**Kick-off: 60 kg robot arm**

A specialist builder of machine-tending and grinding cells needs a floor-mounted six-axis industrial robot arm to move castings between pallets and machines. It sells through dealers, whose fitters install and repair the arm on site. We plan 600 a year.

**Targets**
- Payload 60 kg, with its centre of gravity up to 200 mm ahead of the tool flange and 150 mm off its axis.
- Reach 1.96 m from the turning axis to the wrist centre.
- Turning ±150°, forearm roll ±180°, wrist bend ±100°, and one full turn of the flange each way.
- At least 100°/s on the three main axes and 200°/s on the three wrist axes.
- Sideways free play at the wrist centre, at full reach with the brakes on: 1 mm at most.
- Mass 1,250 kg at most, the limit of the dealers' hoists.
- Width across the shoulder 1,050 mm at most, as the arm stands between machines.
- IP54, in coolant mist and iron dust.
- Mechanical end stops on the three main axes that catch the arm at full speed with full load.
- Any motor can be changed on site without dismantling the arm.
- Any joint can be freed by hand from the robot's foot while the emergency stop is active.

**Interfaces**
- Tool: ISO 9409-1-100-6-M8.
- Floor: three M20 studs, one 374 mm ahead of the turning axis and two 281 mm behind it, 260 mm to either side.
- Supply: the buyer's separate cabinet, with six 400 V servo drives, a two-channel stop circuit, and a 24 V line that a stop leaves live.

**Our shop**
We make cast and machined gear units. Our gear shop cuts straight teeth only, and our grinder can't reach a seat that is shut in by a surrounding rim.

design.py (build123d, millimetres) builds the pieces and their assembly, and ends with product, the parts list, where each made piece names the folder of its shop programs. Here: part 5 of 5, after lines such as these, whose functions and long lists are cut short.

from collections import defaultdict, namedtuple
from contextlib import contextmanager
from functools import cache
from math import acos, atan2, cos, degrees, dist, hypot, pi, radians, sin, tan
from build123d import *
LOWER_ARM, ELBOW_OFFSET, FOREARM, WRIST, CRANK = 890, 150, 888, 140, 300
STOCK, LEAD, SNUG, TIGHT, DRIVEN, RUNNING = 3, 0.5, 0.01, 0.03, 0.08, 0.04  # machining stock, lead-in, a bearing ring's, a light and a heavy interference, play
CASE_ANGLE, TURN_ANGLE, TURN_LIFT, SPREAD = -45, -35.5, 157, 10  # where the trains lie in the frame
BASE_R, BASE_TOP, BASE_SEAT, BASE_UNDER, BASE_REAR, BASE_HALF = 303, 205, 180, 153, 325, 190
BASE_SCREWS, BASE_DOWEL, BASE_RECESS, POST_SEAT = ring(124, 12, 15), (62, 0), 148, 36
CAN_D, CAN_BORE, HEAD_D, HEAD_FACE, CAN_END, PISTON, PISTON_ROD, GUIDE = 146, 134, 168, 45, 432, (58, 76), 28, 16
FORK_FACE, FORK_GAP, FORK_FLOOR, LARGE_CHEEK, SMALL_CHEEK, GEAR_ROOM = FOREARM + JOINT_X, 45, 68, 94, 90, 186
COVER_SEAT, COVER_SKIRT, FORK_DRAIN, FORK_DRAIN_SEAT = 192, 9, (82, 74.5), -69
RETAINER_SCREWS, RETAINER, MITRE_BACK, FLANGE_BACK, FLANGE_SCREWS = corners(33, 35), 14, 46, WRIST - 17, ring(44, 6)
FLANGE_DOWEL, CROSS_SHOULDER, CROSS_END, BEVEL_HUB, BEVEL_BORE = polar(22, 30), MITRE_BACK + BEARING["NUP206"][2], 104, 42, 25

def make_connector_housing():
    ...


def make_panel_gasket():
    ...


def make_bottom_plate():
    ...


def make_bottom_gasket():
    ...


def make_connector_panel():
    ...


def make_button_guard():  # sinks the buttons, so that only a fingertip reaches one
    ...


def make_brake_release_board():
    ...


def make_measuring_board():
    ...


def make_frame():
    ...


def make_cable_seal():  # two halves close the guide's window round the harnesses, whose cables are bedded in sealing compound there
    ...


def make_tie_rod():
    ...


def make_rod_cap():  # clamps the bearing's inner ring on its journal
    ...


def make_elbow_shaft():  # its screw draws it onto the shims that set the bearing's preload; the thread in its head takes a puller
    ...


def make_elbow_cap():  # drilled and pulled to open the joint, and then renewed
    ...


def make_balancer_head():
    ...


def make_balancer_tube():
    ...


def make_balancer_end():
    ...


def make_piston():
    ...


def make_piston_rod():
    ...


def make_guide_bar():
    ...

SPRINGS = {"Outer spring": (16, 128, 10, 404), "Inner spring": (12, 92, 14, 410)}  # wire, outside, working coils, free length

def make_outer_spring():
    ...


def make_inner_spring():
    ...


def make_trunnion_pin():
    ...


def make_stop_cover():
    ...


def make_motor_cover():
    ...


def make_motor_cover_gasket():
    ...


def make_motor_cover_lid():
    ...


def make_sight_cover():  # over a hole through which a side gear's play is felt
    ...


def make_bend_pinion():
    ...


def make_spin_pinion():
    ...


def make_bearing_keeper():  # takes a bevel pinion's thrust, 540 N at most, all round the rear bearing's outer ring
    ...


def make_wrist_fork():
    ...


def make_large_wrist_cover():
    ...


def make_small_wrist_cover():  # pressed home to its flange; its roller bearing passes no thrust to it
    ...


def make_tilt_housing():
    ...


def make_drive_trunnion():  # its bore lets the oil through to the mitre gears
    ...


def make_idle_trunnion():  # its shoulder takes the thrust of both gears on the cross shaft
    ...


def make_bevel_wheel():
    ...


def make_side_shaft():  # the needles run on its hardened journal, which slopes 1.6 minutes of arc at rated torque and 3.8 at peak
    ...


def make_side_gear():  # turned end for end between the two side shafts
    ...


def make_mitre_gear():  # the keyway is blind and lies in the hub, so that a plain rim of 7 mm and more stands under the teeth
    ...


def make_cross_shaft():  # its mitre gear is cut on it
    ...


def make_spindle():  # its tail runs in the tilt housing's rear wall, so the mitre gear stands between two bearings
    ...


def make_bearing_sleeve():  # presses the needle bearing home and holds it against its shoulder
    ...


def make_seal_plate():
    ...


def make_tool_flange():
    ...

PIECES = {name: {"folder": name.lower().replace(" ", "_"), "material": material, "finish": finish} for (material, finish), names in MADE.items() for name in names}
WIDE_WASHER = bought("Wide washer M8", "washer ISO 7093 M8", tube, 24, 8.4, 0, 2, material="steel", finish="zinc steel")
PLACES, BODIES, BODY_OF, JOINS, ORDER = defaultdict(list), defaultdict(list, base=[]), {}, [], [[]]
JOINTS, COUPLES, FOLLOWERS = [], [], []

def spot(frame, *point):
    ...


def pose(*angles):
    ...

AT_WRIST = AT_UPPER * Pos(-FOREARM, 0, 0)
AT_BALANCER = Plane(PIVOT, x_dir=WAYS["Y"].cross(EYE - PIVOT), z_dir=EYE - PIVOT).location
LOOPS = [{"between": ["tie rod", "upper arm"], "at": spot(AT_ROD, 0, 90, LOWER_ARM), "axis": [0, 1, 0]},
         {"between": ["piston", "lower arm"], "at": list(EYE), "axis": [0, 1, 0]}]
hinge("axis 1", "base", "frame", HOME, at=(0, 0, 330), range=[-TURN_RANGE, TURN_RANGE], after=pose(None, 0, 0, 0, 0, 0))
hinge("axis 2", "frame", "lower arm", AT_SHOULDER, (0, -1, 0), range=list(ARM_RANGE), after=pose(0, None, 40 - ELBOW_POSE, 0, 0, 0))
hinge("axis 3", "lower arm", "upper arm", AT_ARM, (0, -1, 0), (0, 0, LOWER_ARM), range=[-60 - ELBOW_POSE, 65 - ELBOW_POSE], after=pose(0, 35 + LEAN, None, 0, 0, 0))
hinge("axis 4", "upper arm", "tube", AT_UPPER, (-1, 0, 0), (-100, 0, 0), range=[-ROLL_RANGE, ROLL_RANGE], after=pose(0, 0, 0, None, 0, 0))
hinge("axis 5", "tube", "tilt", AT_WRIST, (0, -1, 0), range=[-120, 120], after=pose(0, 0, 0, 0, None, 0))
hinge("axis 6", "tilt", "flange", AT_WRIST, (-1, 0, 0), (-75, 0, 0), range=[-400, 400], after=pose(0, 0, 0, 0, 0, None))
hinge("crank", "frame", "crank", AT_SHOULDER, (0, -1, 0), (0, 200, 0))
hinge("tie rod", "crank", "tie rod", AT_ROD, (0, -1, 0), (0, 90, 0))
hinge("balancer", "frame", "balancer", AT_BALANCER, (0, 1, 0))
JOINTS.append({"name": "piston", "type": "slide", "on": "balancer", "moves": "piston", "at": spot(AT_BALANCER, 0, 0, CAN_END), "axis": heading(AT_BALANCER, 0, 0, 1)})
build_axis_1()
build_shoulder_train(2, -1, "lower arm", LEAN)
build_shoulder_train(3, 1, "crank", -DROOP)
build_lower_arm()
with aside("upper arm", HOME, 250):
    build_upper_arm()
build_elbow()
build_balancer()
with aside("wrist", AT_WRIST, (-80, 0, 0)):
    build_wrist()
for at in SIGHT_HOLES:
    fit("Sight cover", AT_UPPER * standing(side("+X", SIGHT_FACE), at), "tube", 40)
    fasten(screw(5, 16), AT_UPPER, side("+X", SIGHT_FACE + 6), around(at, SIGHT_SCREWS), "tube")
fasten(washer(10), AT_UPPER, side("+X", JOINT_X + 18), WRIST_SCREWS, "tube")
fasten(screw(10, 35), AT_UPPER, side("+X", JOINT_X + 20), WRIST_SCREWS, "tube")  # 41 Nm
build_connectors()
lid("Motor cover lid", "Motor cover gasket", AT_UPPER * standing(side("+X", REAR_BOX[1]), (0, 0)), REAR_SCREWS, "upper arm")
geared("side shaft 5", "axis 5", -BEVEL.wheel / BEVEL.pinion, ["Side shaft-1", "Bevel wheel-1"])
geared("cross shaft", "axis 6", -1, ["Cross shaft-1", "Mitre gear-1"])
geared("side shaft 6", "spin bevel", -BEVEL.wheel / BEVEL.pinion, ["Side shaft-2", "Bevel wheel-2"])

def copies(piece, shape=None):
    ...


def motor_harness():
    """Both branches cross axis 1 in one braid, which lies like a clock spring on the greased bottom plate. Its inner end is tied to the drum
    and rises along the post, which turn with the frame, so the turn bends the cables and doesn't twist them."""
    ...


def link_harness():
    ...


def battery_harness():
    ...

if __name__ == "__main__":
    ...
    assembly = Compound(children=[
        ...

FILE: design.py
        *copies("Bend pinion", make_bend_pinion()),  # Bend pinion
        *copies("Spin pinion", make_spin_pinion()),  # Spin pinion
        *copies("Motor cover", make_motor_cover()),  # Motor cover
        *copies("Stop cover", make_stop_cover()),  # Stop cover
        *copies("Elbow shaft", make_elbow_shaft()),  # Elbow shaft
        *copies("Elbow cap", make_elbow_cap()),  # Elbow cap
        *copies("Tie rod", make_tie_rod()),  # Tie rod
        *copies("Rod cap", make_rod_cap()),  # Rod cap
        *copies("Balancer tube", make_balancer_tube()),  # Balancer tube
        *copies("Balancer end", make_balancer_end()),  # Balancer end
        *copies("Outer spring", make_outer_spring()),  # Outer spring
        *copies("Inner spring", make_inner_spring()),  # Inner spring
        *copies("Piston", make_piston()),  # Piston
        *copies("Piston rod", make_piston_rod()),  # Piston rod
        *copies("Balancer head", make_balancer_head()),  # Balancer head
        *copies("Guide bar", make_guide_bar()),  # Guide bar
        *copies("Trunnion pin", make_trunnion_pin()),  # Trunnion pin
        *copies("Wrist fork", make_wrist_fork()),  # Wrist fork
        *copies("Side shaft", make_side_shaft()),  # Side shaft
        *copies("Bearing sleeve", make_bearing_sleeve()),  # Bearing sleeve
        *copies("Bearing keeper", make_bearing_keeper()),  # Bearing keeper
        *copies("Side gear", make_side_gear()),  # Side gear
        *copies("Tilt housing", make_tilt_housing()),  # Tilt housing
        *copies("Drive trunnion", make_drive_trunnion()),  # Drive trunnion
        *copies("Bevel wheel", make_bevel_wheel()),  # Bevel wheel
        *copies("Large wrist cover", make_large_wrist_cover()),  # Large wrist cover
        *copies("Idle trunnion", make_idle_trunnion()),  # Idle trunnion
        *copies("Cross shaft", make_cross_shaft()),  # Cross shaft
        *copies("Small wrist cover", make_small_wrist_cover()),  # Small wrist cover
        *copies("Spindle", make_spindle()),  # Spindle
        *copies("Seal plate", make_seal_plate()),  # Seal plate
        *copies("Mitre gear", make_mitre_gear()),  # Mitre gear
        *copies("Tool flange", make_tool_flange()),  # Tool flange
        *copies("Sight cover", make_sight_cover()),  # Sight cover
        *copies("Connector housing", make_connector_housing()),  # Connector housing
        *copies("Measuring board", make_measuring_board()),  # Measuring board
        *copies("Cable seal", make_cable_seal()),  # Cable seal
        *copies("Panel gasket", make_panel_gasket()),  # Panel gasket
        *copies("Connector panel", make_connector_panel()),  # Connector panel
        *copies("Brake release board", make_brake_release_board()),  # Brake release board
        *copies("Button guard", make_button_guard()),  # Button guard
        *copies("Bottom gasket", make_bottom_gasket()),  # Bottom gasket
        *copies("Bottom plate", make_bottom_plate()),  # Bottom plate
        *copies("Motor cover gasket", make_motor_cover_gasket()),  # Motor cover gasket
        *copies("Motor cover lid", make_motor_cover_lid()),  # Motor cover lid
        *copies("Frame", make_frame()),  # Frame
        *copies("Anchor nut"),  # Anchor nut
        *copies("Anchor stud 58"),  # Anchor stud 58
        *copies("Anchor stud 78"),  # Anchor stud 78
        *copies("Battery"),  # Battery
        *copies("Bearing 2208 inner"),  # Bearing 2208 inner
        *copies("Bearing 2208 outer"),  # Bearing 2208 outer
        *copies("Bearing 30205 inner"),  # Bearing 30205 inner
        *copies("Bearing 30205 outer"),  # Bearing 30205 outer
        *copies("Bearing 32009 inner"),  # Bearing 32009 inner
        *copies("Bearing 32009 outer"),  # Bearing 32009 outer
        *copies("Bearing 3202 inner"),  # Bearing 3202 inner
        *copies("Bearing 3202 outer"),  # Bearing 3202 outer
        *copies("Bearing 3207 inner"),  # Bearing 3207 inner
        *copies("Bearing 3207 outer"),  # Bearing 3207 outer
        *copies("Bearing 32924 inner"),  # Bearing 32924 inner
        *copies("Bearing 32924 outer"),  # Bearing 32924 outer
        *copies("Bearing 32926 inner"),  # Bearing 32926 inner
        *copies("Bearing 32926 outer"),  # Bearing 32926 outer
        *copies("Bearing 32932 inner"),  # Bearing 32932 inner
        *copies("Bearing 32932 outer"),  # Bearing 32932 outer
        *copies("Bearing 6002 inner"),  # Bearing 6002 inner
        *copies("Bearing 6002 outer"),  # Bearing 6002 outer
        *copies("Bearing 6006 inner"),  # Bearing 6006 inner
        *copies("Bearing 6006 outer"),  # Bearing 6006 outer
        *copies("Bearing 61924 inner"),  # Bearing 61924 inner
        *copies("Bearing 61924 outer"),  # Bearing 61924 outer
        *copies("Bearing 6303 inner"),  # Bearing 6303 inner
        *copies("Bearing 6303 outer"),  # Bearing 6303 outer
        *copies("Bearing 71820 inner"),  # Bearing 71820 inner
        *copies("Bearing 71820 outer"),  # Bearing 71820 outer
        *copies("Bearing 71822 inner"),  # Bearing 71822 inner
        *copies("Bearing 71822 outer"),  # Bearing 71822 outer
        *copies("Bearing 71824 inner"),  # Bearing 71824 inner
        *copies("Bearing 71824 outer"),  # Bearing 71824 outer
        *copies("Bearing NJ203 inner"),  # Bearing NJ203 inner
        *copies("Bearing NJ203 outer"),  # Bearing NJ203 outer
        *copies("Bearing NUP206 inner"),  # Bearing NUP206 inner
        *copies("Bearing NUP206 outer"),  # Bearing NUP206 outer
        *copies("Bonded seal"),  # Bonded seal
        *copies("Bonding screw"),  # Bonding screw
        *copies("Brake plug"),  # Brake plug
        *copies("Breather"),  # Breather
        *copies("Button boot"),  # Button boot
        *copies("Button screw M5x10"),  # Button screw M5x10
        *copies("Button screw M5x16"),  # Button screw M5x16
        *copies("Button screw M6x12"),  # Button screw M6x12
        *copies("Button screw M6x16"),  # Button screw M6x16
        *copies("Cable gland"),  # Cable gland
        *copies("Circlip"),  # Circlip
        *copies("Damper sleeve"),  # Damper sleeve
        *copies("Dowel 10x28"),  # Dowel 10x28
        *copies("Dowel 6x12"),  # Dowel 6x12
        *copies("Dowel 8x20"),  # Dowel 8x20
        *copies("Dowel 8x28"),  # Dowel 8x28
        *copies("Earth bar"),  # Earth bar
        *copies("Earth screw"),  # Earth screw
        *copies("End cap 110x12"),  # End cap 110x12
        *copies("End cap 63x9"),  # End cap 63x9
        *copies("Friction shim"),  # Friction shim
        *copies("Front bush"),  # Front bush
        *copies("Guide ring"),  # Guide ring
        *copies("Key 10x8x22"),  # Key 10x8x22
        *copies("Key 16x10x50"),  # Key 16x10x50
        *copies("Key 5x5x10"),  # Key 5x5x10
        *copies("Key 5x5x16"),  # Key 5x5x16
        *copies("Key 5x5x25"),  # Key 5x5x25
        *copies("Key 6x6x14"),  # Key 6x6x14
        *copies("Key 8x7x18"),  # Key 8x7x18
        *copies("Key 8x7x20"),  # Key 8x7x20
        *copies("Key 8x7x25"),  # Key 8x7x25
        *copies("Lip seal 100x120x8"),  # Lip seal 100x120x8
        *copies("Lip seal 125x150x12"),  # Lip seal 125x150x12
        *copies("Lip seal 155x180x15"),  # Lip seal 155x180x15
        *copies("Lip seal 15x24x5"),  # Lip seal 15x24x5
        *copies("Lip seal 30x47x7"),  # Lip seal 30x47x7
        *copies("Lip seal 45x55x4"),  # Lip seal 45x55x4
        *copies("Lip seal 55x68x8"),  # Lip seal 55x68x8
        *copies("Lock nut"),  # Lock nut
        *copies("Main brake"),  # Main brake
        *copies("Main motor"),  # Main motor
        *copies("Main resolver"),  # Main resolver
        *copies("Main rotor"),  # Main rotor
        *copies("Needle bearing"),  # Needle bearing
        *copies("O-ring 32x2"),  # O-ring 32x2
        *copies("O-ring 52x2.5"),  # O-ring 52x2.5
        *copies("Oil plug M10"),  # Oil plug M10
        *copies("Oil plug M20"),  # Oil plug M20
        *copies("Piston bush"),  # Piston bush
        *copies("Power plug"),  # Power plug
        *copies("Power socket"),  # Power socket
        *copies("Resolver plug"),  # Resolver plug
        *copies("Rod end"),  # Rod end
        *copies("Rod end ball"),  # Rod end ball
        *copies("Screw M10x110"),  # Screw M10x110
        *copies("Screw M10x25"),  # Screw M10x25
        *copies("Screw M10x30"),  # Screw M10x30
        *copies("Screw M10x35"),  # Screw M10x35
        *copies("Screw M12x50"),  # Screw M12x50
        *copies("Screw M12x80"),  # Screw M12x80
        *copies("Screw M16x50"),  # Screw M16x50
        *copies("Screw M3x8"),  # Screw M3x8
        *copies("Screw M4x10"),  # Screw M4x10
        *copies("Screw M4x8"),  # Screw M4x8
        *copies("Screw M5x10"),  # Screw M5x10
        *copies("Screw M5x12"),  # Screw M5x12
        *copies("Screw M5x16"),  # Screw M5x16
        *copies("Screw M6x16"),  # Screw M6x16
        *copies("Screw M6x20"),  # Screw M6x20
        *copies("Screw M6x25"),  # Screw M6x25
        *copies("Screw M6x30"),  # Screw M6x30
        *copies("Screw M6x55"),  # Screw M6x55
        *copies("Screw M6x65"),  # Screw M6x65
        *copies("Screw M8x16"),  # Screw M8x16
        *copies("Screw M8x25"),  # Screw M8x25
        *copies("Screw M8x30"),  # Screw M8x30
        *copies("Screw M8x35"),  # Screw M8x35
        *copies("Screw M8x40"),  # Screw M8x40
        *copies("Screw M8x55"),  # Screw M8x55
        *copies("Screw M8x70"),  # Screw M8x70
        *copies("Shaft bush"),  # Shaft bush
        *copies("Shim 117x125"),  # Shim 117x125
        *copies("Shim 131x140"),  # Shim 131x140
        *copies("Shim 152x165"),  # Shim 152x165
        *copies("Shim 17x24"),  # Shim 17x24
        *copies("Shim 202x220"),  # Shim 202x220
        *copies("Shim 25x36"),  # Shim 25x36
        *copies("Shim 26x44"),  # Shim 26x44
        *copies("Shim 28x40"),  # Shim 28x40
        *copies("Shim 30x38"),  # Shim 30x38
        *copies("Shim 33x40"),  # Shim 33x40
        *copies("Shim 44x52"),  # Shim 44x52
        *copies("Shim 72x79"),  # Shim 72x79
        *copies("Signal socket"),  # Signal socket
        *copies("Spacer ring"),  # Spacer ring
        *copies("Standoff"),  # Standoff
        *copies("Strap screw"),  # Strap screw
        *copies("Thrust washer"),  # Thrust washer
        *copies("Tie mount"),  # Tie mount
        *copies("Trunnion bush"),  # Trunnion bush
        *copies("Washer M10"),  # Washer M10
        *copies("Washer M20"),  # Washer M20
        *copies("Washer M6"),  # Washer M6
        *copies("Wide washer M5"),  # Wide washer M5
        *copies("Wide washer M8"),  # Wide washer M8
        *copies("Wrist brake"),  # Wrist brake
        *copies("Wrist motor"),  # Wrist motor
        *copies("Wrist resolver"),  # Wrist resolver
        *copies("Wrist rotor"),  # Wrist rotor
    ])
    product = {
        "name": "Six-axis industrial robot arm, 60 kg", "yearly": 600, "pieces": PIECES, "bodies": dict(BODIES), "joins": JOINS,
        "joints": JOINTS, "loops": LOOPS, "couples": COUPLES, "followers": FOLLOWERS, "order": ORDER[0], "harnesses": [motor_harness(), link_harness(), battery_harness()],
        "springs": [{"copy": f"{name}-1", "from": ["balancer", spot(AT_BALANCER, 0, 0, CAN_END)], "to": ["piston", spot(AT_BALANCER, 0, 0, PISTON[1])]} for name in SPRINGS],
        # Motor torque times ratio, less the losses of three stages; the controller holds axis 5's peak for its bevels, and axis 6 is limited by its mitre gears. Motor 3 turns the crank, and the elbow by the tie rod.
        "drives": [
            {"joint": "axis 1", "by": ["Main motor-1", "Main rotor-1"], "rated": 1750, "peak": 5000, "speed": 150, "brake": True},
            {"joint": "axis 2", "by": ["Main motor-2", "Main rotor-2"], "rated": 1750, "peak": 5000, "speed": 120, "brake": True},
            {"joint": "axis 3", "by": ["Main motor-3", "Main rotor-3"], "rated": 1750, "peak": 5000, "speed": 120, "brake": True, "with": "axis 2"},
            {"joint": "axis 4", "by": ["Wrist motor-1", "Wrist rotor-1"], "rated": 290, "peak": 800, "speed": 225, "brake": True},
            {"joint": "axis 5", "by": ["Wrist motor-2", "Wrist rotor-2"], "rated": 308, "peak": 720, "speed": 250, "brake": True, "with": "axis 4"},
            {"joint": "axis 6", "by": ["Wrist motor-3", "Wrist rotor-3"], "rated": 120, "peak": 300, "speed": 330, "brake": True, "with": "axis 5"}],
        "tools": [{"on": "Tool flange-1", "at": spot(AT_WRIST, -WRIST, 0, 0), "payload_kg": 60}],
        "show": [
            {"move": pose(55, 45, -15, 0, 59, 0), "seconds": 1.5},
            {"move": pose(55, 15, -15, 0, 89, 90), "seconds": 0.9},
            {"move": pose(-110, 5, -20, 90, 40, 90), "seconds": 1.7},
            {"move": pose(-110, 40, -45, 180, -40, -180), "seconds": 1.3},
            {"move": pose(0, 0, 0, 0, 0, 0), "seconds": 1.5}],
        "tolerances": {  # only its interference holds the small cover; a pilot and a round dowel go in together at the tool flange and the base
            "Wrist fork": {"features": [{"at": [0, SMALL_CHEEK - 5, 0], "d": COVER_SEAT, "size": "JS7"}]},
            "Small wrist cover": {"features": [{"at": [0, 0, SMALL_CHEEK - 5], "d": COVER_SEAT + DRIVEN, "size": "js7"}]},
            "Spindle": {"features": [{"at": [*FLANGE_DOWEL, FLANGE_BACK - 4], "position": 0.02}, {"at": [0, 0, FLANGE_BACK + 1.5], "d": 25 - RUNNING, "position": 0.02}]},
            "Tool flange": {"features": [{"at": [*FLANGE_DOWEL, FLANGE_BACK + 2], "position": 0.02}, {"at": [0, 0, FLANGE_BACK + 2], "d": 25, "position": 0.02}]},
            "Turn wheel": {"features": [{"at": [0, 0, BASE_SEAT - TURN_LIFT + 3], "d": BASE_RECESS, "size": "h10"}]}},
        "stands": False, "mounted": ["Base-1", "Anchor stud 58-1", "Anchor stud 78-1", "Anchor stud 78-2"], "part_of": "robot cell with its foundation",
        "spec": {"grams": 1040000, "volts": 400, "ip": 54, "mates": [["Tool flange-1", "PCD 100"]]}}
